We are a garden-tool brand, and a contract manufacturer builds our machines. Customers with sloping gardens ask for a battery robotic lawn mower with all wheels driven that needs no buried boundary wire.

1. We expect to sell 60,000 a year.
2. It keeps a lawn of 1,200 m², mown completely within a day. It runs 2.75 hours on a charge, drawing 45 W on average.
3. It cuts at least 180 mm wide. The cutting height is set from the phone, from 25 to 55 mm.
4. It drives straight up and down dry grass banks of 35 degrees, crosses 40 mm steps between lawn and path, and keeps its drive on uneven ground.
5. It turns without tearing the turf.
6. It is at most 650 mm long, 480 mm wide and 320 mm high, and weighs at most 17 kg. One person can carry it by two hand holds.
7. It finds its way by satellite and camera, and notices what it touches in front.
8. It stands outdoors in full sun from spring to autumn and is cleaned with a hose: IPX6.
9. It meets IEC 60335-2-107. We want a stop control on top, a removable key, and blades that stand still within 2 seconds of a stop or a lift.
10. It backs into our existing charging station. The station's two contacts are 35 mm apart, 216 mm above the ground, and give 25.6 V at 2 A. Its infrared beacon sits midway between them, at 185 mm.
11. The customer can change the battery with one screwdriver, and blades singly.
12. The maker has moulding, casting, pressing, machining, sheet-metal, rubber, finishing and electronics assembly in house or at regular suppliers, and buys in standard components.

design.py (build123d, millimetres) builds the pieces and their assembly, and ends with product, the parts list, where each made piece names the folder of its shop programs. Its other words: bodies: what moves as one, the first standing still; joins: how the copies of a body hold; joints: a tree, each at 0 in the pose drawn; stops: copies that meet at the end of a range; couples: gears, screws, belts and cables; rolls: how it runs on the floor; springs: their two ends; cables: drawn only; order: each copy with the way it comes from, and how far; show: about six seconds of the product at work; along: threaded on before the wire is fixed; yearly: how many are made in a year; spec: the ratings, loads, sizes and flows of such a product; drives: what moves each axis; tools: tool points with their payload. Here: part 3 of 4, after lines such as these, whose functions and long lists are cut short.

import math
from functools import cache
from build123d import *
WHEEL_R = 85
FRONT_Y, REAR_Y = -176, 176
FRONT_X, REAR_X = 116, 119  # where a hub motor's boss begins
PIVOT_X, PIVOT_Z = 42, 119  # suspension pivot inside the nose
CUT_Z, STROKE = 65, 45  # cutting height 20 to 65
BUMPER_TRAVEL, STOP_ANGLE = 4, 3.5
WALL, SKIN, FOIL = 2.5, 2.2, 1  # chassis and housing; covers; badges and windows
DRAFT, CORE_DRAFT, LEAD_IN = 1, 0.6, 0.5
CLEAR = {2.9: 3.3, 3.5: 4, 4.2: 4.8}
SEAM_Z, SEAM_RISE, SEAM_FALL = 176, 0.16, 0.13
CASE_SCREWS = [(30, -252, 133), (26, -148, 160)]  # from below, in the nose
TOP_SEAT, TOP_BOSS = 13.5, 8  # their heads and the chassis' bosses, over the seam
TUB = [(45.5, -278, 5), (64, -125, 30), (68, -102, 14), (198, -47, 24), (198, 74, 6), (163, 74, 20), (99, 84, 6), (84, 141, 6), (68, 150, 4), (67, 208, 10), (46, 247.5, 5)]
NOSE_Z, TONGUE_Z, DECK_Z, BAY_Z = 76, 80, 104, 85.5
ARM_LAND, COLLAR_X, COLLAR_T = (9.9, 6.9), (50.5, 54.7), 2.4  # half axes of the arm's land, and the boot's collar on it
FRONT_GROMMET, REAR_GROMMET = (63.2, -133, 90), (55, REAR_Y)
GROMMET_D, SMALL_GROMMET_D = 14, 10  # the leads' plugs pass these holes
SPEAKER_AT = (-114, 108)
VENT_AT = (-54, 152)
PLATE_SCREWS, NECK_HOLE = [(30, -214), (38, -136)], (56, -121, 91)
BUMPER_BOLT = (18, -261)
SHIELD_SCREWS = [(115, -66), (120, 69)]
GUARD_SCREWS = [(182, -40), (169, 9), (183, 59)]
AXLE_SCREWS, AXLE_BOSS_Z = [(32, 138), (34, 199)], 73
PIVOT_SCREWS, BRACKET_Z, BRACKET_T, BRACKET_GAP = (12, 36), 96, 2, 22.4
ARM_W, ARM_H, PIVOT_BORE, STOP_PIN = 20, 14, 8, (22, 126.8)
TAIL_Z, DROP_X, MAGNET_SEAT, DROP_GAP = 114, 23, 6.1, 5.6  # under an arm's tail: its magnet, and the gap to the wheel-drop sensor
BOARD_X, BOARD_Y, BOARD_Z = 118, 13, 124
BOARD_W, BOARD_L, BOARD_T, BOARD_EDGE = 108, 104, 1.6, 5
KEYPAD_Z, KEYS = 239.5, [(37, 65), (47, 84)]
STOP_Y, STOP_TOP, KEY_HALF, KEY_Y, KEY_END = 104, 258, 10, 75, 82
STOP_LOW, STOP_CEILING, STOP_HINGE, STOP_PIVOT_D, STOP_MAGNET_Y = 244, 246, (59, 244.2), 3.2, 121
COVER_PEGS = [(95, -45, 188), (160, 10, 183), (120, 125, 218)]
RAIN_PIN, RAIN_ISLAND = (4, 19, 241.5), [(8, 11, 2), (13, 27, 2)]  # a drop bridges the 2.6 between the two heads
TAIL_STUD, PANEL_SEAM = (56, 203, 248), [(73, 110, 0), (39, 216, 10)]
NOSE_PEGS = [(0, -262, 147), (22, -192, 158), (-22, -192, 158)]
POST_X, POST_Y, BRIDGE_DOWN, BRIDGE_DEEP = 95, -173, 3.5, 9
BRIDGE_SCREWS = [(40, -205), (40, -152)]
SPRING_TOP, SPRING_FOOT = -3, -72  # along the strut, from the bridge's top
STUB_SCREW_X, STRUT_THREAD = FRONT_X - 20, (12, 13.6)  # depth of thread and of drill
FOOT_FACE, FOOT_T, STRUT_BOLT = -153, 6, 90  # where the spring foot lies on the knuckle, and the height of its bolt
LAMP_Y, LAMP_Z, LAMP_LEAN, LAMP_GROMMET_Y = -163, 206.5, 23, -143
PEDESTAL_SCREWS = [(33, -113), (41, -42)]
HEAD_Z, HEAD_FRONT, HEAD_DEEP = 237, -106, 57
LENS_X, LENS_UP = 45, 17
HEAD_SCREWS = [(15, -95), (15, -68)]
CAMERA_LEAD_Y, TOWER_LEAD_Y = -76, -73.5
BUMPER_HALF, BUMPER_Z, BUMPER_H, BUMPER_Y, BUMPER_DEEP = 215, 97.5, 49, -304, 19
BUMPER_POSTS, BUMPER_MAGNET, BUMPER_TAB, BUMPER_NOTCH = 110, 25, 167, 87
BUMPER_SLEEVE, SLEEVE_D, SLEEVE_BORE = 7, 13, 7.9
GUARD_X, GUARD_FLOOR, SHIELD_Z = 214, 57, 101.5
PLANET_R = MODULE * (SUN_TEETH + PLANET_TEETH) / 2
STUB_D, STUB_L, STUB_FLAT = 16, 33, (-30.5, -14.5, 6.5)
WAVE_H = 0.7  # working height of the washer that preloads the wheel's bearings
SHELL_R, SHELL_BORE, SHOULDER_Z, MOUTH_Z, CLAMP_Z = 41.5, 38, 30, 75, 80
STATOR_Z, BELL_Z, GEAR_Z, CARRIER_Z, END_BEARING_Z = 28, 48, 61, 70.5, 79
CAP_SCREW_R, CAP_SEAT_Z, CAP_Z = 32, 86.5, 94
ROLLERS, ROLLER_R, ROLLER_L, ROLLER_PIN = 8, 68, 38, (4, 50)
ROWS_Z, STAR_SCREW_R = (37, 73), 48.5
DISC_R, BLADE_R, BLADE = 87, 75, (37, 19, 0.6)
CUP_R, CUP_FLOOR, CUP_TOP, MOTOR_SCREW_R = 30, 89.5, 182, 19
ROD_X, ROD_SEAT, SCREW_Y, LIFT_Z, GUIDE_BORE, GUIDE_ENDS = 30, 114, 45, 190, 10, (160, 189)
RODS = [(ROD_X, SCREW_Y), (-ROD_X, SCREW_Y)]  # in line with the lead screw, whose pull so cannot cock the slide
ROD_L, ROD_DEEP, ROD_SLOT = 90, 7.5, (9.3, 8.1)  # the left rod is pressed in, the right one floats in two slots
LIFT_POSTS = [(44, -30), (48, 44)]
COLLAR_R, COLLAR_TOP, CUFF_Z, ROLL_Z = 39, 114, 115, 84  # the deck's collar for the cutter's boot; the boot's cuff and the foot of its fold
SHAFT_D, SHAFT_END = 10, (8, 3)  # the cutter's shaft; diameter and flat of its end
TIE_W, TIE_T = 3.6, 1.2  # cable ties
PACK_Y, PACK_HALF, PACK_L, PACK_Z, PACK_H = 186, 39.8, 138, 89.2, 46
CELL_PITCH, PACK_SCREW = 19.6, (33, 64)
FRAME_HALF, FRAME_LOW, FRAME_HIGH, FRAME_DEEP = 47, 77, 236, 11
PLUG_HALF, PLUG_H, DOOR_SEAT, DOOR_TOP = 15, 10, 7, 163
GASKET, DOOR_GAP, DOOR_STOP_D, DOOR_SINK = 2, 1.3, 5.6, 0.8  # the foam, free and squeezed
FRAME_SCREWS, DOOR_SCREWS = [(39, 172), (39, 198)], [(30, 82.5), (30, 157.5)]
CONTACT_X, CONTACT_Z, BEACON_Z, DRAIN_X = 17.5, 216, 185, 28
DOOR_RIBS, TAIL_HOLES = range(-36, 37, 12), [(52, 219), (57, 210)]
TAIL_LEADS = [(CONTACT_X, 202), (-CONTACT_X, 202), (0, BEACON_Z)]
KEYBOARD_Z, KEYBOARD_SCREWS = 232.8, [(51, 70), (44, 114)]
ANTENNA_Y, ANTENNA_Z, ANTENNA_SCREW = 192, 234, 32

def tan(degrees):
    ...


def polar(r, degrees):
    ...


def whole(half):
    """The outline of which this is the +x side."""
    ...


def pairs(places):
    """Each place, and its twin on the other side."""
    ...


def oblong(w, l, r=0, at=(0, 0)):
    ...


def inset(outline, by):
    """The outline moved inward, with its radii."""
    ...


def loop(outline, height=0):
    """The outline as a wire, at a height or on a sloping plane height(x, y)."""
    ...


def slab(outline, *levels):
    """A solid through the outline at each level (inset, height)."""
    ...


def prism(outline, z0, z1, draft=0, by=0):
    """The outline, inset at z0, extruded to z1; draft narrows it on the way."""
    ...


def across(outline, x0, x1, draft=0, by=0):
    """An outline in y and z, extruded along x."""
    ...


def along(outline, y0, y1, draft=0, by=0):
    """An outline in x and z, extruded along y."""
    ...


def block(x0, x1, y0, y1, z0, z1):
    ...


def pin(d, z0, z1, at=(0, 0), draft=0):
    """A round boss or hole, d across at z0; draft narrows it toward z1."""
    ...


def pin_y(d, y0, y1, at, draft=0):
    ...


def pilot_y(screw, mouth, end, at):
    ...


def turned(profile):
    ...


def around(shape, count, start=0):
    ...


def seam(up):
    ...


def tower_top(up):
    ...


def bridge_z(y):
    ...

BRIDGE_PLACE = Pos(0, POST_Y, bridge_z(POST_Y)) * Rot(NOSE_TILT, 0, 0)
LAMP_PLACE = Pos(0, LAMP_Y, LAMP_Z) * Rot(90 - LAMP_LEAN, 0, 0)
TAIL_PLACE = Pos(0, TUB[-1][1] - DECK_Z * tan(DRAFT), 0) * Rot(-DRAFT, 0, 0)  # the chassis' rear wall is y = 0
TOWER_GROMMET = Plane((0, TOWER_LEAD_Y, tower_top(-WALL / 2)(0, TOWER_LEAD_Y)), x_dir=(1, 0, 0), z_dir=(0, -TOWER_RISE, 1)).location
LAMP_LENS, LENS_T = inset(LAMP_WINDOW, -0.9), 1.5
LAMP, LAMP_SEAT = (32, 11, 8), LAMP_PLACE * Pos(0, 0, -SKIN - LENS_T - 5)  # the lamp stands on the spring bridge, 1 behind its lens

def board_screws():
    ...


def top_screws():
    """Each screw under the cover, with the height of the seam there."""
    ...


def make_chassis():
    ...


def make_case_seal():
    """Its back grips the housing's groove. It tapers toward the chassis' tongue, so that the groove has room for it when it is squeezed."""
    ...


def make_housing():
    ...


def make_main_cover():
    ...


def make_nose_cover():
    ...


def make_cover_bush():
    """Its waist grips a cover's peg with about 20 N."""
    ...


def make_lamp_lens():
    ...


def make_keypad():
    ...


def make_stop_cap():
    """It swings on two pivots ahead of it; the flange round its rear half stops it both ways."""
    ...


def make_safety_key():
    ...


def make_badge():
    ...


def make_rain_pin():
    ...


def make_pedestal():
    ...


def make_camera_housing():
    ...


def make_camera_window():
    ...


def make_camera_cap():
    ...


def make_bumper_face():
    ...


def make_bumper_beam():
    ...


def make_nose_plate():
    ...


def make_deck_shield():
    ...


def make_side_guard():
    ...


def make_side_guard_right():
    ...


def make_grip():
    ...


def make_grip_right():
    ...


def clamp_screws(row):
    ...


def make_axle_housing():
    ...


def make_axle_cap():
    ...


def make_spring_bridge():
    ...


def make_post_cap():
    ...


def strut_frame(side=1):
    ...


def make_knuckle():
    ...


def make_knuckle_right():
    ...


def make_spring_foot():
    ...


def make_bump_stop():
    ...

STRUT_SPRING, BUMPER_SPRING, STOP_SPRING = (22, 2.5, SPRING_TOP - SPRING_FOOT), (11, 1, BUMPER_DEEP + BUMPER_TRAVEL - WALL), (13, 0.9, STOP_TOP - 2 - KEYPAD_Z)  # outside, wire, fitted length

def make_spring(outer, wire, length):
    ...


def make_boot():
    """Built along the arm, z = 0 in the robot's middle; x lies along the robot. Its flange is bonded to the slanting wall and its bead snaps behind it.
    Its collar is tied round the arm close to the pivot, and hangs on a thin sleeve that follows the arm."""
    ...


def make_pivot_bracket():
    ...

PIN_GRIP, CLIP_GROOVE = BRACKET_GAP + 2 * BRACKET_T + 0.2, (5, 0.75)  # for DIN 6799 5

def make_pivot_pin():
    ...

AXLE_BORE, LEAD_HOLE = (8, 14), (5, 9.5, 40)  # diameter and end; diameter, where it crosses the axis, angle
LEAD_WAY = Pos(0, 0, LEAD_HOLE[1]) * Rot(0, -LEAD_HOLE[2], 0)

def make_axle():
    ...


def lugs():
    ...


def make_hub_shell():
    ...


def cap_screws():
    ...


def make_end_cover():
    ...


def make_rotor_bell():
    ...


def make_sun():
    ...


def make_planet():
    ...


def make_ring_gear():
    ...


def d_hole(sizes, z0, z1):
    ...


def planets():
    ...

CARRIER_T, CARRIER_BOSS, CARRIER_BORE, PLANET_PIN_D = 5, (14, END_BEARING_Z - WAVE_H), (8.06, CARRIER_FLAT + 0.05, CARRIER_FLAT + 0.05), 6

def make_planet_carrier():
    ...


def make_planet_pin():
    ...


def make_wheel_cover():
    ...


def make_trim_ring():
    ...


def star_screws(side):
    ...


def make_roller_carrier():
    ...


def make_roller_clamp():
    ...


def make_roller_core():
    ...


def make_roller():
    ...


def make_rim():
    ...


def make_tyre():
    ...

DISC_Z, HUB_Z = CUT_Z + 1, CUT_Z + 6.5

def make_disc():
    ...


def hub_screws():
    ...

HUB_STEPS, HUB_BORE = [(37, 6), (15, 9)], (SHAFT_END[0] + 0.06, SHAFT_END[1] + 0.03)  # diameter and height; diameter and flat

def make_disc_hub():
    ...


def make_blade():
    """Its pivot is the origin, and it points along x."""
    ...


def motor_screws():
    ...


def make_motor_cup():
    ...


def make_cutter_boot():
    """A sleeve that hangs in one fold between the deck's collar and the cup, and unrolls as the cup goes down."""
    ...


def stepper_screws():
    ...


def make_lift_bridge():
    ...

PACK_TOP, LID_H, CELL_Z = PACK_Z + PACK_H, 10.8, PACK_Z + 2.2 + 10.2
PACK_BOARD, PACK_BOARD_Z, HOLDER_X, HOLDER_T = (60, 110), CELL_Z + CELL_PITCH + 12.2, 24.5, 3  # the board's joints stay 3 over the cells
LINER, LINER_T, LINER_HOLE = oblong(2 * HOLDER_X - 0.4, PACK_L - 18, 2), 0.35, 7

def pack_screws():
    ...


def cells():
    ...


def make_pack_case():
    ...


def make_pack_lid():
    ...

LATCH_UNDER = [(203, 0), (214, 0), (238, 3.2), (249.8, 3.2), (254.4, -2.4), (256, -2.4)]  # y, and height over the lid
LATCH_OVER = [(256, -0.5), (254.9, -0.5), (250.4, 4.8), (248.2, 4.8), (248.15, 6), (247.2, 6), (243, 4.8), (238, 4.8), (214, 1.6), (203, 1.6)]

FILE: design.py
def make_latch():
    """A leaf that presses up against the tail frame, with a barb behind it and a ramp for the thumb."""
    z = PACK_TOP + LID_H
    with BuildPart() as latch:
        with BuildSketch(Plane.YZ):
            Polygon(*[(y, PACK_TOP + LID_H + up) for y, up in LATCH_UNDER + LATCH_OVER], align=None)
        extrude(amount=15, both=True)
        add([pin(2.5, z - 1, z + 3, (x, 208)) for x in (8, -8)], mode=Mode.SUBTRACT)
    return latch.part


def make_cell_holder():
    with BuildPart() as holder:
        with BuildSketch():
            with Locations((0, 1)):  # higher on the side that carries the board
                RectangleRounded(PACK_L - 6, CELL_PITCH + 22.4, 3)
            with GridLocations(CELL_PITCH, CELL_PITCH, 6, 2):
                Circle(9.25, mode=Mode.SUBTRACT)  # 18650 cells
        extrude(amount=HOLDER_T)
    return holder.part


def make_cell_liner():
    """It insulates the cells from the board; a dab of heat-conducting silicone in its hole joins the thermistor to a cell."""
    with BuildPart() as liner:
        with BuildSketch():
            add(Face(loop(LINER)))
            with Locations(THERMISTOR):
                Circle(LINER_HOLE / 2, mode=Mode.SUBTRACT)
        extrude(amount=LINER_T)
    return liner.part

def frame_outline(low, high, r=7):
    return oblong(2 * FRAME_HALF, high - low, r, (0, (low + high) / 2))


def bay_opening():
    return oblong(82, 61.6, 4, (0, 119.8))


def make_tail_frame():
    """Built on the chassis' rear wall, y = 0."""
    with BuildPart() as frame:
        add([along(frame_outline(FRAME_LOW, DOOR_TOP + 8, 5), 0, DOOR_SEAT, DRAFT), along(frame_outline(DOOR_TOP + 0.5, FRAME_HIGH), 0, FRAME_DEEP, DRAFT, -0.3)])
        add([along(frame_outline(FRAME_LOW, DOOR_TOP + 2, 5), -1, DOOR_SEAT - SKIN, DRAFT, 2) - along(oblong(87.6, 69.2, 5, (0, 120)), -2, DOOR_SEAT, -DRAFT), along(frame_outline(DOOR_TOP + 0.5, FRAME_HIGH), -1, FRAME_DEEP - 2.6, DRAFT, 2)], mode=Mode.SUBTRACT)
        add([pin_y(6.8, 0, FRAME_DEEP - 1, at, -1) for at in pairs(FRAME_SCREWS)] + [pin_y(7.4, 0, DOOR_SEAT - 1, at, -1) for at in pairs(DOOR_SCREWS)])
        add([pin_y(DOOR_STOP_D, DOOR_SEAT - 1, DOOR_SEAT + DOOR_GAP, at, 2) for at in pairs(DOOR_SCREWS)])  # the door is drawn onto these
        add([along(oblong(4, 2.4, 0.6, (x, FRAME_LOW)), 0, DOOR_SEAT - 0.5, DRAFT) for x in DOOR_RIBS])  # the door's ribs run on underneath
        holes = [along(bay_opening(), -1, 12, -0.6), block(-60, 60, -2, 4.2, 204.5, 240), along(oblong(60, 22, 2, (0, BEACON_Z)), 5, 12), along(oblong(66.2, 28.2, 2, (0, BEACON_Z)), FRAME_DEEP - 1, 12)]
        holes += [hole for x in (CONTACT_X, -CONTACT_X) for hole in (along(oblong(30.2, 20.2, 1.5, (x, CONTACT_Z)), FRAME_DEEP - 0.5, 12), block(x - 3, x + 3, 5, 12, CONTACT_Z - 13.6, CONTACT_Z - 10))]
        holes += [block(x - 5, x + 5, 5, 12, DOOR_TOP + 2.5, DOOR_TOP + 5) for x in (DRAIN_X, -DRAIN_X)]  # drains at the floor of the upper pocket
        holes += [pilot_y(3.5, -1, 8.6, at) for at in pairs(FRAME_SCREWS)] + [pilot_y(2.9, DOOR_SEAT + 2, -1, at) for at in pairs(DOOR_SCREWS)]
        add(holes, mode=Mode.SUBTRACT)
    return frame.part


def gasket_outline():
    return inset(frame_outline(FRAME_LOW, DOOR_TOP, 5), 0.3)


def make_door_gasket():
    with BuildPart() as gasket:
        with BuildSketch():
            add(Face(loop(gasket_outline())))
            add(Face(loop(bay_opening())), mode=Mode.SUBTRACT)
            with Locations(*pairs(DOOR_SCREWS)):
                Circle(DOOR_STOP_D / 2 + 0.1, mode=Mode.SUBTRACT)
        extrude(amount=GASKET)
    return gasket.part


def make_battery_door():
    inner = DOOR_SEAT + DOOR_GAP
    with BuildPart() as door:
        add(Plane.XZ.location * slab(frame_outline(FRAME_LOW, DOOR_TOP, 5), (0.2, -inner), (0.23, -inner - 1.8), (0.9, -inner - WALL)))
        add([along(oblong(4, 71.6, 1, (x, 114.2)), inner + 1, inner + WALL + 1.5, 10) for x in DOOR_RIBS])
        add([hole for at in pairs(DOOR_SCREWS) for hole in (pin_y(CLEAR[2.9], 0, 20, at), pin_y(6.2, inner + WALL - DOOR_SINK, 20, at, -3))], mode=Mode.SUBTRACT)
    return door.part


BEACON = oblong(66, 28, 2)


def make_beacon_window():
    with BuildPart() as window:
        with BuildSketch():
            add(Face(loop(BEACON)))
        extrude(amount=FOIL)
    return window.part


CONTACT, CONTACT_NECK = (30, 20, 0.5, 5, 6.5), 2.5  # width, height, thickness; width and depth of its solder lug


def make_contact():
    w, h, t, lug, deep = CONTACT
    with BuildPart() as contact:
        with BuildSketch():
            RectangleRounded(w, h, 1.5)
        extrude(amount=t)
        back = -h / 2 - CONTACT_NECK
        add(across([(-h / 2, t, 0), (back, t, 2 * t), (back, t - deep, 0), (back + t, t - deep, 0), (back + t, 0, t), (-h / 2, 0, 0)], -lug / 2, lug / 2))
    return contact.part


# ---------------------------------------------------------------- Bare boards

BOARDS = {  # outline, mounting holes
    "drive": (oblong(BOARD_W, BOARD_L, 3), [p[:2] for p in oblong(BOARD_W - 2 * BOARD_EDGE, BOARD_L - 2 * BOARD_EDGE)]),
    "main": (oblong(BOARD_W, BOARD_L, 3), [p[:2] for p in oblong(BOARD_W - 2 * BOARD_EDGE, BOARD_L - 2 * BOARD_EDGE)]),
    "keypad": (whole([(46, 58, 2), (57, 66, 2), (57, 86, 2), (48, 127, 2)]), pairs(KEYBOARD_SCREWS)),
    "vision": (oblong(100, 17.6, 3, (0, 1.2)), pairs([(26, 3)])),
    "pack": (oblong(*PACK_BOARD, 2), []),
}
SOCKETS = {  # the middle of each keyed socket or terminal
    "drive": {"front right": (-32, -44), "front left": (-6, -44), "lift": (22, -44), "rear right": (-32, 44), "rear left": (-6, 44), "charge": (15, 44), "battery": (33, 44), "cutter": (46, -10.5), "link": (-48, 0),
              "left drop": (-48, -16), "right drop": (-48, -27)},
    "main": {"link": (48, 0), "home": (48, -30), "camera": (30, -44), "lamp": (12, -44), "left bumper": (-4, -44), "right bumper": (-20, -44), "keypad": (30, 44), "beacon": (10, 44), "speaker": (-6, 44), "antenna": (-26, 44), "mobile": (4, 4)},
    "keypad": {"link": (0, 90), "left rain": (26, 76), "right rain": (-26, 76)},
    "vision": {"link": (0, 6)},
    "pack": {"cells plus": (-16, -49), "cells minus": (-16, 49), "plus": (-4, -46), "minus": (10, -46), **{f"tap {k + 1}": (18 - 36 * (k % 2), (k - 2) * CELL_PITCH) for k in range(5)}},
}
WAKE_KEY, THERMISTOR = (-18, 39.6), (-8, -CELL_PITCH / 2)  # on the pack board: under a hole in the lid, and over one in the liner
POWER_WIRES = ("cells plus", "cells minus", "plus", "minus")


def make_board(name):
    outline, holes = BOARDS[name]
    with BuildPart() as board:
        with BuildSketch():
            add(Face(loop(outline)))
            for at in holes:
                with Locations(at):
                    Circle(1.6, mode=Mode.SUBTRACT)
            for socket in POWER_WIRES if name == "pack" else ():
                with Locations(SOCKETS[name][socket]):
                    Circle(1, mode=Mode.SUBTRACT)
        extrude(amount=BOARD_T)
    return board.part


# ---------------------------------------------------------------- Bought parts, to their catalogue sizes

def make_tube(bore, outside, z0, z1):
    with BuildPart() as tube:
        with BuildSketch(Plane.XY.offset(z0)):
            Circle(outside / 2)
            if bore:
                Circle(bore / 2, mode=Mode.SUBTRACT)
        extrude(amount=z1 - z0)
    return tube.part


def make_round(*profile):
    with BuildPart() as part:
        with BuildSketch(Plane.XZ):
            Polygon(*profile, align=None)
        revolve(axis=Axis.Z)
    return part.part


def make_shaft_seal(shaft, outside):
    r, big = shaft / 2, outside / 2
    return make_round((r + 1.5, 0), (big - 0.5, 0), (big, 0.7), (big, 7), (big - 1.8, 7), (big - 1.8, 2), (r + 2.1, 2), (r + 2.8, 4.6), (r + 2.1, 6.6), (r + 1.6, 6.6), (r, 5.1), (r, 4.9), (r + 1.4, 2))


def make_grommet(lead_d, hole, flange):
    """A split sealing grommet, as it sits on its lead; its lips lead in from either side."""
    half = [(lead_d / 2, 3.4), (hole / 2 - 0.3, 3.4), (flange / 2, 2), (flange / 2, 1.4), (hole / 2, 1.4)]
    return make_round(*[(r, -z) for r, z in half], *half[::-1])


def make_tie(r, lesser=None):
    """A cable tie, drawn tight round a circle or an ellipse, with its tail cut off."""
    with BuildPart() as tie:
        with BuildSketch():
            Ellipse(r + TIE_T, (lesser or r) + TIE_T)
            Ellipse(r, lesser or r, mode=Mode.SUBTRACT)
        extrude(amount=TIE_W / 2, both=True)
        with Locations((r + 2.4, 0)):
            Box(4.4, 6.4, TIE_W + 0.6)
    return tie.part


def make_wave_washer(bore, outside, thick, high):
    """Three waves, at their working height."""
    rise = (high - thick) / 2
    wave = lambda d: Edge.make_spline([(*polar(d / 2, a), rise + rise * math.cos(math.radians(3 * a))) for a in range(0, 360, 10)], periodic=True)
    with BuildPart() as washer:
        extrude(Face.make_surface_from_curves(wave(bore), wave(outside)), thick, (0, 0, 1))
    return washer.part


def make_block(w, l, z0, z1):
    with BuildPart() as part:
        with BuildSketch(Plane.XY.offset(z0)):
            Rectangle(w, l)
        extrude(amount=z1 - z0)
    return part.part


def make_tapping(d, length):
    head, high = 1.9 * d, 0.83 * d
    with BuildPart() as screw:
        add(turned([(0, -length), (0.1 * d, -length), (d / 2, 0.8 * d - length), (d / 2, 0), (head / 2, 0), (head / 2, 0.55 * high), (0.32 * head, high), (0, high)]))
        with BuildSketch(Plane.XY.offset(high)):
            Rectangle(0.5 * head, 0.18 * d)
            Rectangle(0.18 * d, 0.5 * head)
        extrude(amount=-0.55 * high, mode=Mode.SUBTRACT)
    return screw.part


def make_screw(kind, d, length):
    heads = {"cap": ([(d / 2, 0), (0.85 * d, 0), (0.85 * d, 0.9 * d), (0.77 * d, d), (0, d)], d), "button": ([(d / 2, 0), (0.95 * d, 0), (0.95 * d, 0.08 * d), (0.75 * d, 0.36 * d), (0.42 * d, 0.55 * d), (0, 0.55 * d)], 0.55 * d),
             "countersunk": ([(d / 2, -0.62 * d), (1.12 * d, 0), (0, 0)], 0), "hexagon": ([(d / 2, 0), (0, 0)], 0), "blade": ([(d / 2, 0), (2.5, 0), (2.5, 1.05), (4.5, 1.05), (4.5, 2), (2.8, 3.4), (0, 3.4)], 3.4)}
    head, top = heads[kind]
    with BuildPart() as screw:
        add(turned([(0, -length), (0.38 * d, -length), (d / 2, 0.12 * d - length), *head]))
        with BuildSketch(Plane.XY.offset(top)):
            RegularPolygon({"hexagon": 5, "cap": 0.4 * d}.get(kind, 0.31 * d), 6, major_radius=False)
        extrude(amount=4 if kind == "hexagon" else -0.35 * d, mode=Mode.ADD if kind == "hexagon" else Mode.SUBTRACT)
    return screw.part


def make_e_clip():
    with BuildPart() as clip:
        with BuildSketch():
            Circle(5.5)
            Circle(2.5, mode=Mode.SUBTRACT)
            Polygon((0, -2.05), (6, -2.6), (6, 2.6), (0, 2.05), align=None, mode=Mode.SUBTRACT)
        extrude(amount=0.7)
    return clip.part


def make_wheel_stator():
    with BuildPart() as stator:
        add([pin(59, STATOR_Z, BELL_Z - 2), pin(56, STATOR_Z - 3.5, BELL_Z + 1.5) - pin(28, STATOR_Z - 3.5, BELL_Z + 1.5)])
        add(around(block(26, 31, -1, 1, 20, 55), 18) + [pin(15, 20, 55)], mode=Mode.SUBTRACT)
    return stator.part


def make_cutter_motor():
    with BuildPart() as motor:
        add([pin(50, CUP_FLOOR, CUP_FLOOR + 58), pin(16, CUP_FLOOR - 1.4, CUP_FLOOR)])
        add([pin(SHAFT_D + 0.1, 80, CUP_FLOOR + 52), *[pin(4, CUP_FLOOR, CUP_FLOOR + 8, at) for at in motor_screws()]], mode=Mode.SUBTRACT)
    return motor.part


def make_cutter_shaft():
    """Its screw draws the disc's hub against the shoulder."""
    shoulder, r, top = HUB_Z + HUB_STEPS[1][1], SHAFT_D / 2, CUP_FLOOR + 51.9
    with BuildPart() as shaft:
        add([d_hole(SHAFT_END, HUB_Z + 0.3, shoulder), turned([(0, shoulder), (r - 0.3, shoulder), (r, shoulder + 0.8), (r, top), (0, top)])])
        add(pin(4, HUB_Z, HUB_Z + 11), mode=Mode.SUBTRACT)
    return shaft.part


def make_stepper():
    """NEMA 17, standing with its face on z = 0."""
    with BuildPart() as motor:
        with BuildSketch():
            Rectangle(42.3, 42.3)
            chamfer(vertices(), 4.5)
        extrude(amount=34)
        add(pin(22, -2, 0))
        add([pin(8.2, -2, 7), *[pin(3, 0, 4.5, (x, y - SCREW_Y)) for x, y in stepper_screws()]], mode=Mode.SUBTRACT)
    return motor.part


def make_lead_nut():
    with BuildPart() as nut:
        add([pin(22, 0, 3.5), pin(10.2, -10, 5)])
        with PolarLocations(8, 4):
            Hole(1.75)
        Hole(4.05)
    return nut.part


def make_lens_module():
    with BuildPart() as module:
        add([block(-6.5, 6.5, -6.5, 6.5, 0, 6), pin(12, 6, 15.6)])
        add(Solid.make_sphere(8, Plane((0, 0, 8.6))) & pin(7, 15, 18))
    return module.part


def make_antenna():
    with BuildPart() as antenna:
        add([prism(oblong(76, 56, 6), -1.6, 0), prism(oblong(36, 36, 3), 0, 7)])
        with Locations(*pairs([(ANTENNA_SCREW, 0)])):
            Hole(1.6)
    return antenna.part


def make_pack_plug(male):
    """The two halves of the battery's blade connector meet on y = 0."""
    blades = [block(x - 0.5, x + 0.5, -1, 6, 2, PLUG_H - 2) for x in (-10, -3.5, 3.5, 10)]
    with BuildPart() as plug:
        if male:
            add([block(-PLUG_HALF, PLUG_HALF, -8, 0, 0, PLUG_H), block(-PLUG_HALF - 2, PLUG_HALF + 2, -3, -1, -2, PLUG_H + 2), *blades])
        else:
            add([block(-PLUG_HALF, PLUG_HALF, 0, 8, 0, PLUG_H), block(-PLUG_HALF - 2, PLUG_HALF + 2, 2.4, 4, -2, PLUG_H)])
            add([block(-PLUG_HALF - 2, PLUG_HALF + 2, -0.9, 0, -2, PLUG_H) - block(-PLUG_HALF, PLUG_HALF, -1, 0, 0, PLUG_H)])
            add(blades, mode=Mode.SUBTRACT)
    return plug.part


# ---------------------------------------------------------------- Places

UP, FLIP = Location(), Rot(180, 0, 0)
TO_FRONT, TO_REAR = Rot(90, 0, 0), Rot(-90, 0, 0)  # turn z toward the robot's front or rear
SIDES = {"left": 1, "right": -1}
WHEELS = [("front left", 1, FRONT_X, FRONT_Y), ("front right", -1, FRONT_X, FRONT_Y), ("rear left", 1, REAR_X, REAR_Y), ("rear right", -1, REAR_X, REAR_Y)]
HUBS = [Pos(side * x, y, WHEEL_R) * Rot(0, 0, 90 - 90 * side) * Rot(0, 90, 0) for _, side, x, y in WHEELS]
ROWS = [hub * Pos(0, 0, z) * turn for hub in HUBS[:2] for z, turn in zip(ROWS_Z, (Rot(0, 0, 180 / ROLLERS), FLIP))]  # z points to the other row
ROLLER_PLACES = [row * Rot(0, 0, k * 360 / ROLLERS) * Pos(ROLLER_R, 0, 0) * TO_FRONT for row in ROWS for k in range(ROLLERS)]
BLADE_PLACES = [Rot(0, 0, 90 + 60 * k) * Pos(BLADE_R, 0, CUT_Z) for k in range(6)]
PIVOTS = pairs([(PIVOT_X, PIVOT_Z), STOP_PIN])
BOOT_PLACES = [Pos(0, FRONT_Y, PIVOT_Z) * Rot(0, turn, 0) * Plane.YZ.location for turn in (0, 180)]
BRACKET_FRONT = FRONT_Y - BRACKET_GAP / 2 - BRACKET_T
BEAM_Y = BUMPER_Y + BUMPER_TRAVEL
VISION_PLACE = Pos(0, HEAD_FRONT + 13, HEAD_Z + LENS_UP) * TO_REAR * Rot(0, 0, 180)
PLUG_PLACE = Pos(0, PACK_Y - PACK_L / 2, PACK_TOP - PLUG_H)
SPEAKER_PLACE = Plane((*SPEAKER_AT, seam(WALL - 3)(*SPEAKER_AT)), x_dir=(1, 0, SEAM_FALL), z_dir=(-SEAM_FALL, -SEAM_RISE, 1)).location
MOBILE_PLACE = Pos(WALL - TUB[3][0], 22, DECK_Z) * Rot(0, -DRAFT, 0) * Pos(0, 0, 28) * Plane.YZ.location  # on the inside of the right wall
GROMMETS = [*[Pos(side * FRONT_GROMMET[0] - side * 1.7, *FRONT_GROMMET[1:]) * Rot(0, 0, -7 * side) * Rot(0, 90, 0) for side in (1, -1)],
            *[Pos(*at, DECK_Z + WALL / 2) for at in pairs([REAR_GROMMET])], TOWER_GROMMET, Pos(0, CAMERA_LEAD_Y, HEAD_Z + 1.1)]
SMALL_GROMMETS = [*[Pos(x, TUB[-1][1] + (z - DECK_Z) * tan(DRAFT) - WALL / 2, z) * TO_REAR for x, z in TAIL_LEADS], Pos(0, LAMP_GROMMET_Y, bridge_z(LAMP_GROMMET_Y) - 15 - WALL / 2)]
STRIPS = [(1 - 2 * (k % 2), PACK_Y + (k - 2) * CELL_PITCH) for k in range(5)]  # side and middle of each link between two pairs of cells
END_STRIPS = [(-1, PACK_Y - 2.5 * CELL_PITCH), (-1, PACK_Y + 2.5 * CELL_PITCH)]


def side_place(side, x):
    """A flat piece drawn in y and z, standing at x on that side."""
    return Pos(side * x, 0, 0) * Plane.YZ.location


if __name__ == "__main__":
    tap = {size: make_tapping(*size) for size in ((2.2, 6.5), (2.9, 9.5), (2.9, 13), (3.5, 9.5), (3.5, 13), (4.2, 13), (4.2, 16))}
    button_4x10, button_4x8, button_3x6 = make_screw("button", 4, 10), make_screw("button", 4, 8), make_screw("button", 3, 6)
    sunk_3x10, cap_5x12, cap_6x18, hexagon_6x16, blade_screw = make_screw("countersunk", 3, 10), make_screw("cap", 5, 12), make_screw("cap", 6, 18), make_screw("hexagon", 6, 16), make_screw("blade", 4, 6)
    axle, shell, end_cover, bell, sun, planet, ring_gear = make_axle(), make_hub_shell(), make_end_cover(), make_rotor_bell(), make_sun(), make_planet(), make_ring_gear()
    planet_carrier, planet_pin, stator, magnets = make_planet_carrier(), make_planet_pin(), make_wheel_stator(), make_tube(59.8, 66.95, STATOR_Z, BELL_Z - 2)
    hub_inner, hub_outer, rotor_inner, rotor_outer = make_tube(17, 21.2, 0, 7), make_tube(21.3, 30, 0, 7), make_tube(10, 12.9, 0, 5), make_tube(13, 19, 0, 5)
    end_inner, end_outer = make_tube(6, 10.2, 0, 6), make_tube(10.3, 19, 0, 6)
    hub_seal = make_shaft_seal(17, 30)
    o_ring, wave_washer = Solid.make_torus(37, 1), make_wave_washer(6.2, 10, 0.15, WAVE_H)
    wheel_cover, trim_ring, carrier, clamp, roller, core = make_wheel_cover(), make_trim_ring(), make_roller_carrier(), make_roller_clamp(), make_roller(), make_roller_core()
    roller_pin, rim, tyre, axle_cap = make_tube(0, ROLLER_PIN[0], 0, ROLLER_PIN[1]), make_rim(), make_tyre(), make_axle_cap()
    post_cap, foot, bump_stop, spring, boot, pivot_pin, e_clip = make_post_cap(), make_spring_foot(), make_bump_stop(), make_spring(*STRUT_SPRING), make_boot(), make_pivot_pin(), make_e_clip()
    pivot_bush = make_round((3.02, -7), (4, -7), (4, 0), (6, 0), (6, 1), (3.02, 1))
    guide_bush = make_round((4.03, -6.5), (5, -6.5), (5, 0), (7.5, 0), (7.5, 1), (4.03, 1))
    grommet, small_grommet, lead_seal, cover_bush = make_grommet(4, GROMMET_D, 16.5), make_grommet(2.5, SMALL_GROMMET_D, 12), make_tube(4, AXLE_BORE[0] + 0.9, 0, 8), make_cover_bush()
    lead_sleeve = make_tube(4, LEAD_HOLE[0] + 0.2, 3, 19)
    washer_6, washer_4, insert_4, insert_6 = make_tube(6.4, 12, 0, 1.6), make_tube(4.3, 12, 0, 1), make_tube(4, 5, -6, 0), make_tube(6, 7, -8, 0)
    magnet, hall, rod = make_tube(0, 6, 0, 3), make_block(10, 8, 0, 3), make_tube(0, 8, 0, ROD_L)
    blade, badge, rain_pin, lens, contact, holder = make_blade(), make_badge(), make_rain_pin(), make_lens_module(), make_contact(), make_cell_holder()
    cell = make_round((0, 0), (8.8, 0), (9.2, 0.5), (9.2, 63.3), (8.8, 63.8), (3.3, 63.8), (3.3, 65), (0, 65))
    strip, end_strip = make_block(CELL_PITCH + 8, CELL_PITCH + 8, -0.1, 0.1), make_block(8, CELL_PITCH + 8, -0.1, 0.1)
    bumper_spring, drop_sensor = make_spring(*BUMPER_SPRING), make_block(10, 8, BRACKET_Z + BRACKET_T, TAIL_Z - DROP_GAP)

    assembly = Compound(children=[
        UP * make_chassis(),  # Chassis-1
        UP * make_case_seal(),  # Case seal-1
        UP * make_housing(),  # Housing-1
        *[Pos(x, y, z - WALL) * FLIP * tap[4.2, 16] for x, y, z in pairs(CASE_SCREWS)],  # Case screw
        *[Pos(*at, z + TOP_SEAT) * tap[4.2, 16] for at, z in top_screws()],  # Top screw
        Pos(*VENT_AT, DECK_Z + WALL) * make_tube(0, 12, 0, 0.4),  # Vent-1
        UP * make_main_cover(),  # Main cover-1
        UP * make_nose_cover(),  # Nose cover-1
        *[Pos(*at) * cover_bush for at in pairs(COVER_PEGS) + NOSE_PEGS],  # Cover bush
        LAMP_PLACE * Pos(0, 0, -SKIN - 0.05 - LENS_T) * make_lamp_lens(),  # Lamp lens-1
        LAMP_SEAT * make_block(*LAMP[:2], -LAMP[2] / 2, LAMP[2] / 2),  # Headlight-1
        UP * make_keypad(),  # Keypad-1
        UP * make_stop_cap(),  # Stop cap-1
        Pos(0, STOP_Y, KEYPAD_Z) * make_spring(*STOP_SPRING),  # Stop spring-1
        Pos(0, STOP_MAGNET_Y, STOP_LOW + 0.2) * magnet,  # Stop magnet-1
        UP * make_safety_key(),  # Safety key-1
        Pos(0, KEY_Y, KEYPAD_Z) * magnet,  # Key magnet-1
        Pos(0, KEY_Y, KEYPAD_Z - 0.8) * make_tube(4.3, 9, 0, 0.8),  # Key keeper-1
        Pos(0, 0, KEYBOARD_Z) * make_board("keypad"),  # Keypad board-1
        *[Pos(*at, KEYBOARD_Z) * FLIP * tap[2.9, 9.5] for at in pairs(KEYBOARD_SCREWS)],  # Keypad screw
        Pos(0, ANTENNA_Y, ANTENNA_Z) * make_antenna(),  # Antenna-1
        *[Pos(x, ANTENNA_Y, ANTENNA_Z - 1.6) * FLIP * tap[2.9, 9.5] for x in (ANTENNA_SCREW, -ANTENNA_SCREW)],  # Antenna screw
        *[Pos(*at) * rain_pin for at in pairs([RAIN_PIN])],  # Rain pin
        *[Pos(*at) * rain_pin for at in pairs([TAIL_STUD])],  # Tail stud
        *[Pos(side * TUB[3][0], 0, DECK_Z) * Rot(0, side * DRAFT, 0) * Pos(0, 0, -DECK_Z) * side_place(side, side < 0) * badge for side in (1, -1)],  # Badge
        # camera
        UP * make_pedestal(),  # Pedestal-1
        *[Pos(x, y, tower_top(2.5)(x, y)) * tap[3.5, 9.5] for x, y in pairs(PEDESTAL_SCREWS)],  # Pedestal screw
        UP * make_camera_housing(),  # Camera housing-1
        *[Pos(*at, HEAD_Z - WALL) * FLIP * tap[2.9, 9.5] for at in pairs(HEAD_SCREWS)],  # Camera screw
        UP * make_camera_window(),  # Camera window-1
        UP * make_camera_cap(),  # Camera cap-1
        VISION_PLACE * make_board("vision"),  # Vision board-1
        *[VISION_PLACE * Pos(*at) * FLIP * tap[2.9, 9.5] for at in BOARDS["vision"][1]],  # Vision screw
        *[VISION_PLACE * Pos(x, 0, 0) * FLIP * lens for x in (LENS_X, -LENS_X)],  # Lens
        VISION_PLACE * FLIP * make_tube(0, 5, 0, 15.3),  # Indicator-1
        # bumper
        UP * make_bumper_beam(),  # Bumper beam-1
        UP * make_bumper_face(),  # Bumper face-1
        *[Pos(x, BEAM_Y, BUMPER_Z) * TO_FRONT * bumper_spring for x in (BUMPER_POSTS, -BUMPER_POSTS)],  # Bumper spring
        *[Pos(x, BEAM_Y + BUMPER_SLEEVE, BUMPER_Z) * TO_REAR * washer_4 for x in (BUMPER_POSTS, -BUMPER_POSTS)],  # Bumper washer
        *[Pos(x, BEAM_Y + BUMPER_SLEEVE + 1, BUMPER_Z) * TO_REAR * tap[4.2, 13] for x in (BUMPER_POSTS, -BUMPER_POSTS)],  # Bumper screw
        *[Pos(x, BEAM_Y + 13, BUMPER_Z) * TO_REAR * magnet for x in (BUMPER_MAGNET, -BUMPER_MAGNET)],  # Bumper magnet
        *[Pos(x, TUB[0][1] + WALL + (DECK_Z - BUMPER_Z) * tan(DRAFT), BUMPER_Z) * Rot(DRAFT - 90, 0, 0) * hall for x in (BUMPER_MAGNET, -BUMPER_MAGNET)],  # Bumper sensor
        *[Pos(*at, TONGUE_Z) * FLIP * insert_6 for at in pairs([BUMPER_BOLT])],  # Bumper insert
        *[Pos(*at, NOSE_Z - WALL) * FLIP * hexagon_6x16 for at in pairs([BUMPER_BOLT])],  # Bumper bolt
        # underside
        UP * make_nose_plate(),  # Nose plate-1
        *[Pos(*at, NOSE_Z - WALL) * FLIP * tap[4.2, 13] for at in pairs(PLATE_SCREWS)],  # Plate screw
        UP * make_deck_shield(),  # Deck shield-1
        *[Pos(*at, SHIELD_Z) * FLIP * tap[4.2, 13] for at in pairs(SHIELD_SCREWS)],  # Shield screw
        UP * make_side_guard(),  # Left guard-1
        UP * make_side_guard_right(),  # Right guard-1
        *[Pos(*at, SHIELD_Z - WALL) * FLIP * tap[4.2, 16] for at in pairs(GUARD_SCREWS)],  # Guard screw
        UP * make_grip(),  # Left grip-1
        UP * make_grip_right(),  # Right grip-1
        UP * make_axle_housing(),  # Axle housing-1
        *[Pos(0, REAR_Y, 0) * Rot(0, 0, turn) * Pos(0, -REAR_Y, 0) * axle_cap for turn in (0, 180)],  # Axle cap
        *[Pos(*at, WHEEL_R - 0.1 - WALL) * FLIP * tap[3.5, 13] for at in clamp_screws(0)],  # Clamp screw
        *[Pos(*at, WHEEL_R + 0.1 + WALL) * tap[3.5, 13] for at in clamp_screws(1)],  # Cap screw
        *[Pos(*at, AXLE_BOSS_Z - WALL) * FLIP * tap[4.2, 13] for at in pairs(AXLE_SCREWS)],  # Axle screw
        *[place * grommet for place in GROMMETS],  # Grommet
        *[place * small_grommet for place in SMALL_GROMMETS],  # Small grommet
        # front suspension
        BRIDGE_PLACE * make_spring_bridge(),  # Spring bridge-1
        *[Pos(x, y, bridge_z(y)) * tap[4.2, 16] for x, y in pairs(BRIDGE_SCREWS)],  # Bridge screw
        *[strut_frame(side) * post_cap for side in (1, -1)],  # Post cap
        Pos(0, FRONT_Y, BRACKET_Z) * make_pivot_bracket(),  # Pivot bracket-1
        *[Pos(side * x, FRONT_Y, BRACKET_Z + BRACKET_T) * tap[4.2, 16] for x in PIVOT_SCREWS for side in (1, -1)],  # Bracket screw
        *[Pos(x, BRACKET_FRONT, z) * TO_FRONT * pivot_pin for x, z in PIVOTS],  # Pivot pin
        *[Pos(x, BRACKET_FRONT + PIN_GRIP + 0.025, z) * TO_REAR * Rot(0, 0, 90) * e_clip for x, z in PIVOTS],  # Pivot clip
        UP * make_knuckle(),  # Left knuckle-1
        UP * make_knuckle_right(),  # Right knuckle-1
        *[Pos(x, FRONT_Y, TAIL_Z) * magnet for x in (DROP_X, -DROP_X)],  # Drop magnet
        *[Pos(x, FRONT_Y, 0) * drop_sensor for x in (DROP_X, -DROP_X)],  # Drop sensor
        *[Pos(x, FRONT_Y + end * ARM_W / 2, PIVOT_Z) * turn * pivot_bush for x in (PIVOT_X, -PIVOT_X) for end, turn in ((-1, TO_FRONT), (1, TO_REAR))],  # Pivot bush
        *[place * boot for place in BOOT_PLACES],  # Boot
        *[place * Pos(0, 0, sum(COLLAR_X) / 2) * make_tie(*[r + COLLAR_T - 0.4 for r in ARM_LAND]) for place in BOOT_PLACES],  # Boot tie
        *[strut_frame(side) * Pos(0, 0, SPRING_FOOT) * foot for side in (1, -1)],  # Spring foot
        *[strut_frame(side) * Pos(0, 0, SPRING_FOOT) * bump_stop for side in (1, -1)],  # Bump stop
        *[strut_frame(side) * Pos(0, 0, SPRING_FOOT) * spring for side in (1, -1)],  # Spring
        *[Pos(side * POST_X, FOOT_FACE + FOOT_T, STRUT_BOLT) * TO_REAR * washer_6 for side in (1, -1)],  # Strut washer
        *[Pos(side * POST_X, FOOT_FACE + FOOT_T + 1.6, STRUT_BOLT) * TO_REAR * cap_6x18 for side in (1, -1)],  # Strut bolt
        *[Pos(side * STUB_SCREW_X, FRONT_Y, WHEEL_R - STUB_FLAT[2] - 12) * FLIP * cap_5x12 for side in (1, -1)],  # Stub screw
        # hub motors
        *[hub * axle for hub in HUBS],  # Axle
        *[hub * Pos(0, 0, -STUB_L) * lead_seal for hub in HUBS],  # Lead seal
        *[hub * LEAD_WAY * lead_sleeve for hub in HUBS],  # Lead sleeve
        *[hub * stator for hub in HUBS],  # Wheel stator
        *[hub * magnets for hub in HUBS],  # Wheel magnets
        *[hub * bell for hub in HUBS],  # Rotor bell

        *[hub * Pos(0, 0, BELL_Z + z) * rotor_inner for hub in HUBS for z in (0, 5)],  # Rotor bearing inner
        *[hub * Pos(0, 0, BELL_Z + z) * rotor_outer for hub in HUBS for z in (0, 5)],  # Rotor bearing outer
        *[hub * sun for hub in HUBS],  # Sun
        *[hub * Rot(0, 0, 120 * k) * Pos(PLANET_R, 0, 0) * planet for hub in HUBS for k in range(3)],  # Planet
        *[hub * Pos(*at) * planet_pin for hub in HUBS for at in planets()],  # Planet pin
        *[hub * planet_carrier for hub in HUBS],  # Planet carrier
        *[hub * Pos(0, 0, CARRIER_BOSS[1]) * wave_washer for hub in HUBS],  # Hub wave washer
        *[hub * ring_gear for hub in HUBS],  # Ring gear
        *[hub * shell for hub in HUBS],  # Hub shell
        *[hub * Pos(0, 0, 0.2) * hub_seal for hub in HUBS],  # Hub seal
        *[hub * Pos(0, 0, 9) * hub_inner for hub in HUBS],  # Hub bearing inner
        *[hub * Pos(0, 0, 9) * hub_outer for hub in HUBS],  # Hub bearing outer
        *[hub * end_cover for hub in HUBS],  # End cover
        *[hub * Pos(0, 0, 72.7) * o_ring for hub in HUBS],  # Hub O-ring
        *[hub * Pos(0, 0, END_BEARING_Z) * end_inner for hub in HUBS],  # End bearing inner
        *[hub * Pos(0, 0, END_BEARING_Z) * end_outer for hub in HUBS],  # End bearing outer
        *[hub * Pos(*at, MOUTH_Z + 3) * sunk_3x10 for hub in HUBS for at in lugs()],  # Hub screw
        # wheels
        *[hub * wheel_cover for hub in HUBS],  # Wheel cover
        *[hub * trim_ring for hub in HUBS],  # Trim ring
        *[hub * Pos(*at, CAP_SEAT_Z + 2) * button_4x10 for hub in HUBS for at in cap_screws()],  # Wheel screw
        *[row * carrier for row in ROWS],  # Roller carrier
        *[row * FLIP * clamp for row in ROWS],  # Roller clamp
        *[row * Pos(*at, -4) * FLIP * tap[2.9, 13] for row in ROWS for at in star_screws(1)],  # Star screw
        *[place * roller for place in ROLLER_PLACES],  # Roller
        *[place * core for place in ROLLER_PLACES],  # Roller core
        *[place * Pos(0, 0, -ROLLER_PIN[1] / 2) * roller_pin for place in ROLLER_PLACES],  # Roller pin
        *[hub * rim for hub in HUBS[2:]],  # Rim
        *[hub * tyre for hub in HUBS[2:]],  # Tyre
        # cutter and lift
        UP * make_disc(),  # Disc-1
        UP * make_disc_hub(),  # Disc hub-1
        *[Pos(*at, HUB_Z - WALL) * FLIP * button_4x8 for at in hub_screws()],  # Disc screw
        Pos(0, 0, HUB_Z) * FLIP * washer_4,  # Shaft washer-1
        Pos(0, 0, HUB_Z - 1) * FLIP * button_4x10,  # Shaft screw-1
        *[place * blade for place in BLADE_PLACES],  # Blade
        *[place * Pos(0, 0, 1) * FLIP * insert_4 for place in BLADE_PLACES],  # Blade insert
        *[place * Pos(0, 0, 1) * FLIP * blade_screw for place in BLADE_PLACES],  # Blade screw
        UP * make_cutter_motor(),  # Cutter motor-1
        UP * make_cutter_shaft(),  # Cutter shaft-1
        *[Pos(*at, CUP_FLOOR - 3.5) * FLIP * button_4x10 for at in motor_screws()],  # Motor screw
        Pos(0, 0, CUP_FLOOR - 8.5) * make_shaft_seal(SHAFT_D, 22),  # Shaft seal-1
        UP * make_motor_cup(),  # Motor cup-1
        UP * make_cutter_boot(),  # Cutter boot-1
        Pos(0, 0, COLLAR_TOP - 3) * Rot(0, 0, -90) * make_tie(COLLAR_R + WALL + 1.3),  # Collar tie-1
        Pos(0, 0, CUFF_Z) * Rot(0, 0, -90) * make_tie(CUP_R + 1.5),  # Cuff tie-1
        *[Pos(*at, z) * turn * guide_bush for at in RODS for z, turn in zip(GUIDE_ENDS[::-1], (UP, FLIP))],  # Guide bush
        *[Pos(*at, ROD_SEAT - ROD_DEEP) * rod for at in RODS],  # Guide rod
        UP * make_lift_bridge(),  # Lift bridge-1
        *[Pos(*at, LIFT_Z + 3) * tap[3.5, 13] for at in pairs(LIFT_POSTS)],  # Lift screw
        Pos(0, SCREW_Y, LIFT_Z + 3) * make_stepper(),  # Lift motor-1
        Pos(0, SCREW_Y, LIFT_Z + 3) * make_tube(0, 8, -70, 6.8),  # Lead screw-1
        *[Pos(*at, LIFT_Z) * FLIP * button_3x6 for at in stepper_screws()],  # Stepper screw
        Pos(0, SCREW_Y, CUP_TOP - 1) * make_lead_nut(),  # Lead nut-1
        *[Pos(x, SCREW_Y, CUP_TOP + 2.5) * tap[2.9, 9.5] for x in (8, -8)],  # Nut screw
        Pos(0, -36, CUP_TOP - 4) * magnet,  # Home magnet-1
        Pos(0, -36, LIFT_Z) * FLIP * hall,  # Home sensor-1
        # boards
        Pos(BOARD_X, BOARD_Y, BOARD_Z) * make_board("drive"),  # Drive board-1
        Pos(-BOARD_X, BOARD_Y, BOARD_Z) * make_board("main"),  # Main board-1
        *[Pos(*at, BOARD_Z + BOARD_T) * tap[2.9, 9.5] for at in board_screws()],  # Board screw
        MOBILE_PLACE * make_block(40, 15, 0, 0.3),  # Mobile antenna-1
        SPEAKER_PLACE * make_round((0, 2), (16, 2), (16, 0), (18, 0), (18, 2.5), (9, 4), (9, 6), (0, 6)),  # Speaker-1
        # battery and tail
        UP * make_pack_case(),  # Pack case-1
        UP * make_pack_lid(),  # Pack lid-1
        *[Pos(*at, PACK_TOP + 2) * tap[2.9, 9.5] for at in pack_screws()],  # Pack screw
        UP * make_latch(),  # Latch-1
        *[Pos(x, 208, PACK_TOP + LID_H + 1.6) * tap[2.2, 6.5] for x in (8, -8)],  # Latch screw
        *[Pos(x, PACK_Y, CELL_Z + CELL_PITCH / 2) * Plane.YZ.location * holder for x in (HOLDER_X, -HOLDER_X - HOLDER_T)],  # Cell holder
        *[Pos(0, *at) * Rot(0, 90 if k // 2 % 2 else -90, 0) * Pos(0, 0, -32.5) * cell for k, at in enumerate(cells())],  # Cell
        *[Pos(side * 32.6, y, CELL_Z + CELL_PITCH / 2) * Plane.YZ.location * strip for side, y in STRIPS],  # Cell link
        *[Pos(side * 32.6, y, CELL_Z + CELL_PITCH / 2) * Plane.YZ.location * end_strip for side, y in END_STRIPS],  # End link
        Pos(0, PACK_Y, CELL_Z + CELL_PITCH + 9.2) * make_cell_liner(),  # Cell liner-1
        Pos(0, PACK_Y, PACK_BOARD_Z) * make_board("pack"),  # Pack board-1
        PLUG_PLACE * make_pack_plug(False),  # Pack socket-1
        PLUG_PLACE * make_pack_plug(True),  # Bay plug-1
        TAIL_PLACE * make_tail_frame(),  # Tail frame-1
        *[TAIL_PLACE * Pos(x, -WALL, z) * TO_FRONT * tap[3.5, 9.5] for x, z in pairs(FRAME_SCREWS)],  # Frame screw
        *[TAIL_PLACE * Pos(x, FRAME_DEEP - 0.5, CONTACT_Z) * TO_REAR * Rot(0, 0, 180) * contact for x in (CONTACT_X, -CONTACT_X)],  # Contact
        TAIL_PLACE * Pos(0, FRAME_DEEP - 1, BEACON_Z) * TO_REAR * make_beacon_window(),  # Beacon window-1
        TAIL_PLACE * Pos(0, FRAME_DEEP - 1, BEACON_Z) * TO_FRONT * make_block(24, 10, 0, 5),  # Beacon receiver-1
        TAIL_PLACE * Pos(0, DOOR_SEAT + GASKET, 0) * TO_FRONT * make_door_gasket(),  # Door gasket-1
        TAIL_PLACE * make_battery_door(),  # Battery door-1
        *[TAIL_PLACE * Pos(x, DOOR_SEAT + DOOR_GAP + WALL - DOOR_SINK, z) * TO_REAR * tap[2.9, 9.5] for x, z in pairs(DOOR_SCREWS)],  # Door screw
    ])


# ---------------------------------------------------------------- Product

def made(folder, material, finish, **more):
    return {"folder": folder, "material": material, "finish": finish, **more}


def bought(name, material, finish, grams, **more):
    return {"bought": name, "material": material, "finish": finish, "grams": grams, **more}


def standard(name, *pieces, finish="stainless steel"):
    return {piece: {"bought": name, "finish": finish} for piece in pieces}


def tapped(d, pitch, places, z0, z1):
    return [{"male": False, "d": d, "pitch": pitch, "from": [x, y, z0], "to": [x, y, z1]} for x, y in places]


GREY, BLACK, WHITE, GLOSS = "#3c3d40 plastic", "#232426 plastic", "#f4f4f4 plastic", "#101113 plastic"
RUBBER, LOCKED, SEALED = "black rubber", " with locking patch", " with a sealing ring under its head"
WHEEL_MOTOR = "frameless outer-rotor motor 67 x 18, 24 V 25 W, 0.75 N m, 1.4 A, Hall sensors and thermistor"
CUTTER_MOTOR = "brushless motor 50 x 58, 24 V 88 W, 2800 rpm, 0.3 N m, Hall sensors and thermistor"
LIFT_MOTOR = "lead screw stepper motor 17 x 34, Tr8 x 2, 70 long"

PIECES = {
    "Chassis": made("chassis", "PC-ABS", GREY), "Housing": made("housing", "PC-ABS", "#4a4b4e plastic"), "Case seal": made("case_seal", "silicone", RUBBER),
    "Main cover": made("main_cover", "ASA", WHITE), "Nose cover": made("nose_cover", "ASA", WHITE), "Cover bush": made("cover_bush", "rubber EPDM", RUBBER), "Lamp lens": made("lamp_lens", "PC", "#55585c plastic"),
    "Keypad": made("keypad", "TPU", "#55565a plastic"), "Stop cap": made("stop_cap", "PC", "#d0202a plastic"), "Safety key": made("safety_key", "PC", GLOSS),
    "Stop spring": made("stop_spring", "stainless steel 304", "stainless steel"), **dict.fromkeys(("Rain pin", "Tail stud"), made("rain_pin", "stainless steel 304", "stainless steel")), "Badge": made("badge", "PC", GLOSS),
    "Pedestal": made("pedestal", "aluminium A380", "#8e9094 paint"), "Camera housing": made("camera_housing", "PC", "#85878b plastic"),
    "Camera window": made("camera_window", "PC", "#2c2d30 plastic"), "Camera cap": made("camera_cap", "ASA", WHITE),
    "Bumper beam": made("bumper_beam", "PA6-GF30", BLACK), "Bumper face": made("bumper_face", "ASA", WHITE), "Bumper spring": made("bumper_spring", "stainless steel 304", "stainless steel"),
    "Nose plate": made("nose_plate", "PP-GF30", GREY), "Deck shield": made("deck_shield", "PP-GF30", GREY),
    "Left guard": made("left_guard", "ASA", BLACK), "Right guard": made("right_guard", "ASA", BLACK),
    "Left grip": made("left_grip", "ASA", "#e8c410 plastic"), "Right grip": made("right_grip", "ASA", "#e8c410 plastic"),
    "Axle housing": made("axle_housing", "PA6-GF30", GREY), "Axle cap": made("axle_cap", "PA6-GF30", GREY),
    "Spring bridge": made("spring_bridge", "aluminium A380", "#b4b6ba paint"), "Post cap": made("post_cap", "ASA", "#9a9c9f plastic"),
    "Pivot bracket": made("pivot_bracket", "steel DC01", "zinc steel"), "Pivot pin": made("pivot_pin", "stainless steel 304", "stainless steel"),
    "Left knuckle": made("left_knuckle", "aluminium A380", "#38393c paint"), "Right knuckle": made("right_knuckle", "aluminium A380", "#38393c paint"),
    "Boot": made("boot", "rubber EPDM", RUBBER), "Spring foot": made("spring_foot", "aluminium A380", "#38393c paint"), "Bump stop": made("bump_stop", "rubber NR", RUBBER),
    "Spring": made("spring", "spring steel", "#b01c22 paint"),
    "Axle": made("axle", "stainless steel 303", "stainless steel"), "Hub shell": made("hub_shell", "aluminium A380", "#303134 paint"), "End cover": made("end_cover", "aluminium A380", "#303134 paint"),
    "Rotor bell": made("rotor_bell", "aluminium A380", "aluminium"), "Sun": made("sun", "sintered steel", "steel"), "Ring gear": made("ring_gear", "sintered steel", "steel"),
    "Planet carrier": made("planet_carrier", "sintered steel", "steel"), "Planet": made("planet", "acetal (POM)", "#eeeade plastic"), "Planet pin": made("planet_pin", "cold-heading steel C10C", "steel"),
    "Wheel cover": made("wheel_cover", "ASA", BLACK), "Trim ring": made("trim_ring", "ASA", WHITE),
    "Roller carrier": made("roller_carrier", "PA6-GF30", GREY), "Roller clamp": made("roller_clamp", "PA6-GF30", GREY),
    "Roller": made("roller", "rubber EPDM", "#333436 rubber"), "Roller core": made("roller_core", "PA6", BLACK),
    "Rim": made("rim", "PA6-GF30", BLACK), "Tyre": made("tyre", "rubber EPDM", "#333436 rubber"),
    "Disc": made("disc", "PA6-GF30", GREY), "Disc hub": made("disc_hub", "sintered stainless steel", "stainless steel"), "Blade": made("blade", "stainless steel 420", "stainless steel"),
    "Motor cup": made("motor_cup", "PA6-GF30", BLACK), "Lift bridge": made("lift_bridge", "PA6-GF30", BLACK), "Cutter boot": made("cutter_boot", "rubber EPDM", RUBBER),
    "Pack case": made("pack_case", "PC-ABS V0", GREY), "Pack lid": made("pack_lid", "PC-ABS V0", GREY), "Cell holder": made("cell_holder", "PC-ABS V0", BLACK), "Latch": made("latch", "acetal (POM)", "#f09a20 plastic", flexible=True),
    "Cell liner": made("cell_liner", "PET", WHITE), "Tail frame": made("tail_frame", "PC-ABS", "#4a4b4e plastic"), "Battery door": made("battery_door", "PC-ABS", GREY), "Door gasket": made("door_gasket", "foam", RUBBER),
    "Contact": made("contact", "brass C260", "nickel"), "Beacon window": made("beacon_window", "PC", GLOSS),
    **{f"{name.capitalize()} board": made(f"{name}_board", "FR4", "black" if name == "vision" else "green") for name in BOARDS},
    "Wheel stator": bought(WHEEL_MOTOR, "laminated steel and copper", "copper", 320), "Wheel magnets": bought(WHEEL_MOTOR, "steel and NdFeB", "steel", 95),
    "Cutter motor": bought(CUTTER_MOTOR, "aluminium and steel", "aluminium", 468, threads=tapped(4, 0.7, motor_screws(), CUP_FLOOR, CUP_FLOOR + 8)),
    "Cutter shaft": bought(CUTTER_MOTOR, "steel", "steel", 40, threads=tapped(4, 0.7, [(0, 0)], HUB_Z + 0.3, HUB_Z + 11)),
    "Lift motor": bought(LIFT_MOTOR, "aluminium and steel", "black paint", 214, threads=tapped(3, 0.5, [(x, y - SCREW_Y) for x, y in stepper_screws()], 0, 4.5)),
    "Lead screw": bought(LIFT_MOTOR, "stainless steel 304", "steel", 27, threads=[{"male": True, "d": 8, "pitch": 2, "from": [0, 0, -3], "to": [0, 0, -70]}]),
    "Lead nut": bought(LIFT_MOTOR, "brass", "brass", 14, threads=tapped(8, 2, [(0, 0)], -10, 5)),
    "Hub seal": bought("rotary shaft seal 17 x 30 x 7, type A, nbr", "rubber NBR", RUBBER, 7.4),
    "Shaft seal": bought("rotary shaft seal 10 x 22 x 7, type A, nbr", "rubber NBR", RUBBER, 4.6),
    **dict.fromkeys(("Collar tie", "Cuff tie"), bought("nylon cable tie, 3.6 wide, 300 long", "PA6", BLACK, 1.3)), "Boot tie": bought("nylon cable tie, 3.6 wide, 100 long", "PA6", BLACK, 0.5),
    "Hub wave washer": bought("wave spring washer 6 x 10 x 0.15, for 6 mm shaft, 20 N", "spring steel", "steel", 0.06),
    "Pivot bush": bought("flanged plastic bush 6x8x8", "acetal (POM)", "#d8d0b0 plastic", 0.4), "Guide bush": bought("flanged plastic bush 8x10x7.5", "acetal (POM)", "#d8d0b0 plastic", 0.5),
    "Grommet": bought("split sealing grommet for a 14 hole and a 4 lead", "rubber EPDM", RUBBER, 1.3), "Small grommet": bought("split sealing grommet for a 10 hole and a 2.5 lead", "rubber EPDM", RUBBER, 0.7),
    "Lead seal": bought("single-wire seal for an 8 bore and a 4 lead", "silicone", RUBBER, 0.4), "Lead sleeve": bought("silicone sleeving 4 x 5.2, 16 long", "silicone", RUBBER, 0.1),
    "Vent": bought("self-adhesive membrane vent 12 mm, on a polyester ring", "PET", WHITE, 0.1),
    **dict.fromkeys(("Bumper washer", "Shaft washer"), bought("large washer ISO 7093 M4", "stainless steel 304", "stainless steel", 0.8)),
    "Blade screw": bought("mower blade shoulder screw M4x6" + LOCKED, "stainless steel 304", "stainless steel", 1.6, threads=[{"male": True, "d": 4, "pitch": 0.7, "from": [0, 0, 0], "to": [0, 0, -6]}]),
    "Lens": bought("board camera module with M12 lens, 2 megapixels, 3.3 V", "glass and plastic", "black glass", 5), "Indicator": bought("green LED with 5 mm light pipe", "PC", "#58c838 plastic", 0.4),
    "Headlight": bought("LED lamp module 5 V 1 W", "aluminium and PC", "aluminium", 7), "Antenna": bought("active dual-band GNSS patch antenna 36 mm on ground plate", "ceramic and FR4", "#d8c8a0 plastic", 55),
    "Mobile antenna": bought("self-adhesive LTE foil antenna 40 x 15", "polyimide and copper", BLACK, 1),
    "Bumper sensor": bought("potted linear Hall sensor 5 V, output 0 to 2 V", "epoxy", BLACK, 1), "Home sensor": bought("potted Hall switch 5 V", "epoxy", BLACK, 1),
    "Drop sensor": bought("potted linear Hall sensor 3.3 V, 0 to 85 mT", "epoxy", BLACK, 2),
    "Beacon receiver": bought("infrared docking receiver 3.3 V", "epoxy", BLACK, 2), "Speaker": bought("waterproof speaker 36 mm, 8 ohm, 0.5 W", "steel", "black paint", 7),
    "Cell link": bought("nickel strip 27.6 x 27.6 x 0.2", "nickel", "nickel", 1.3), "End link": bought("nickel strip 8 x 27.6 x 0.2", "nickel", "nickel", 0.4),
    "Pack socket": bought("battery blade socket, 4 poles, 20 A", "PA6", BLACK, 5), "Bay plug": bought("battery blade plug, 4 poles, 20 A", "PA6", BLACK, 6),
    "Cell": bought("lithium-ion cell 18650, 3.6 V 3050 mAh", "steel DC01", "#3a78c0 paint", 46), **standard("MAGNET 6x3", "Stop magnet", "Key magnet", "Bumper magnet", "Home magnet", "Drop magnet", finish="nickel"),
    **standard("BEARING 6903 2RS", "Hub bearing inner", "Hub bearing outer", finish="steel"), **standard("BEARING 6800 2RS", "Rotor bearing inner", "Rotor bearing outer", finish="steel"),
    **standard("BEARING 626 2RS", "End bearing inner", "End bearing outer", finish="steel"), **standard("ORING 72x2", "Hub O-ring", finish=RUBBER),
    **standard("ISO2338 4x50", "Roller pin"), **standard("ISO2338 8x90", "Guide rod"), **standard("DIN6799 5", "Pivot clip"), **standard("ISO7089 M6", "Strut washer"), **standard("ISO7089 M4", "Key keeper", finish="zinc steel"),
    **standard("INSERT M4x6", "Blade insert", finish="brass"), **standard("INSERT M6x8", "Bumper insert", finish="brass"),
    **standard("ISO4017 M6x16" + LOCKED, "Bumper bolt"), **standard("ISO4762 M6x18" + LOCKED, "Strut bolt"), **standard("ISO4762 M5x12" + LOCKED, "Stub screw"), **standard("ISO10642 M3x10" + LOCKED, "Hub screw"),
    **standard("ISO7380 M4x10" + LOCKED, "Wheel screw", "Shaft screw"), **standard("ISO7380 M4x10" + LOCKED + " and sealing ring", "Motor screw"),
    **standard("ISO7380 M4x8" + LOCKED, "Disc screw", finish="blackened steel"), **standard("ISO7380 M3x6" + LOCKED, "Stepper screw"),
    **standard("TAPPING 2.2x6.5", "Latch screw"), **standard("TAPPING 2.9x13", "Star screw"), **standard("TAPPING 3.5x9.5", "Pedestal screw"), **standard("TAPPING 3.5x9.5" + SEALED, "Frame screw"),
    **standard("TAPPING 2.9x9.5", "Keypad screw", "Antenna screw", "Camera screw", "Vision screw", "Nut screw", "Board screw", "Pack screw", "Door screw"),
    **standard("TAPPING 3.5x13", "Clamp screw", "Cap screw", "Lift screw"), **standard("TAPPING 4.2x13", "Bumper screw", "Plate screw", "Shield screw", "Axle screw"),
    **standard("TAPPING 4.2x16", "Guard screw", "Bridge screw", "Bracket screw"), **standard("TAPPING 4.2x16" + SEALED, "Case screw", "Top screw"),
}


def copies(name, batch=0, each=1):
    """The copies of a piece in its batch of so many."""
    return [f"{name}-{batch * each + k + 1}" for k in range(each)]


def kit(batch, **each):
    return [copy for name, count in each.items() for copy in copies(name.replace("_", " "), batch, count)]
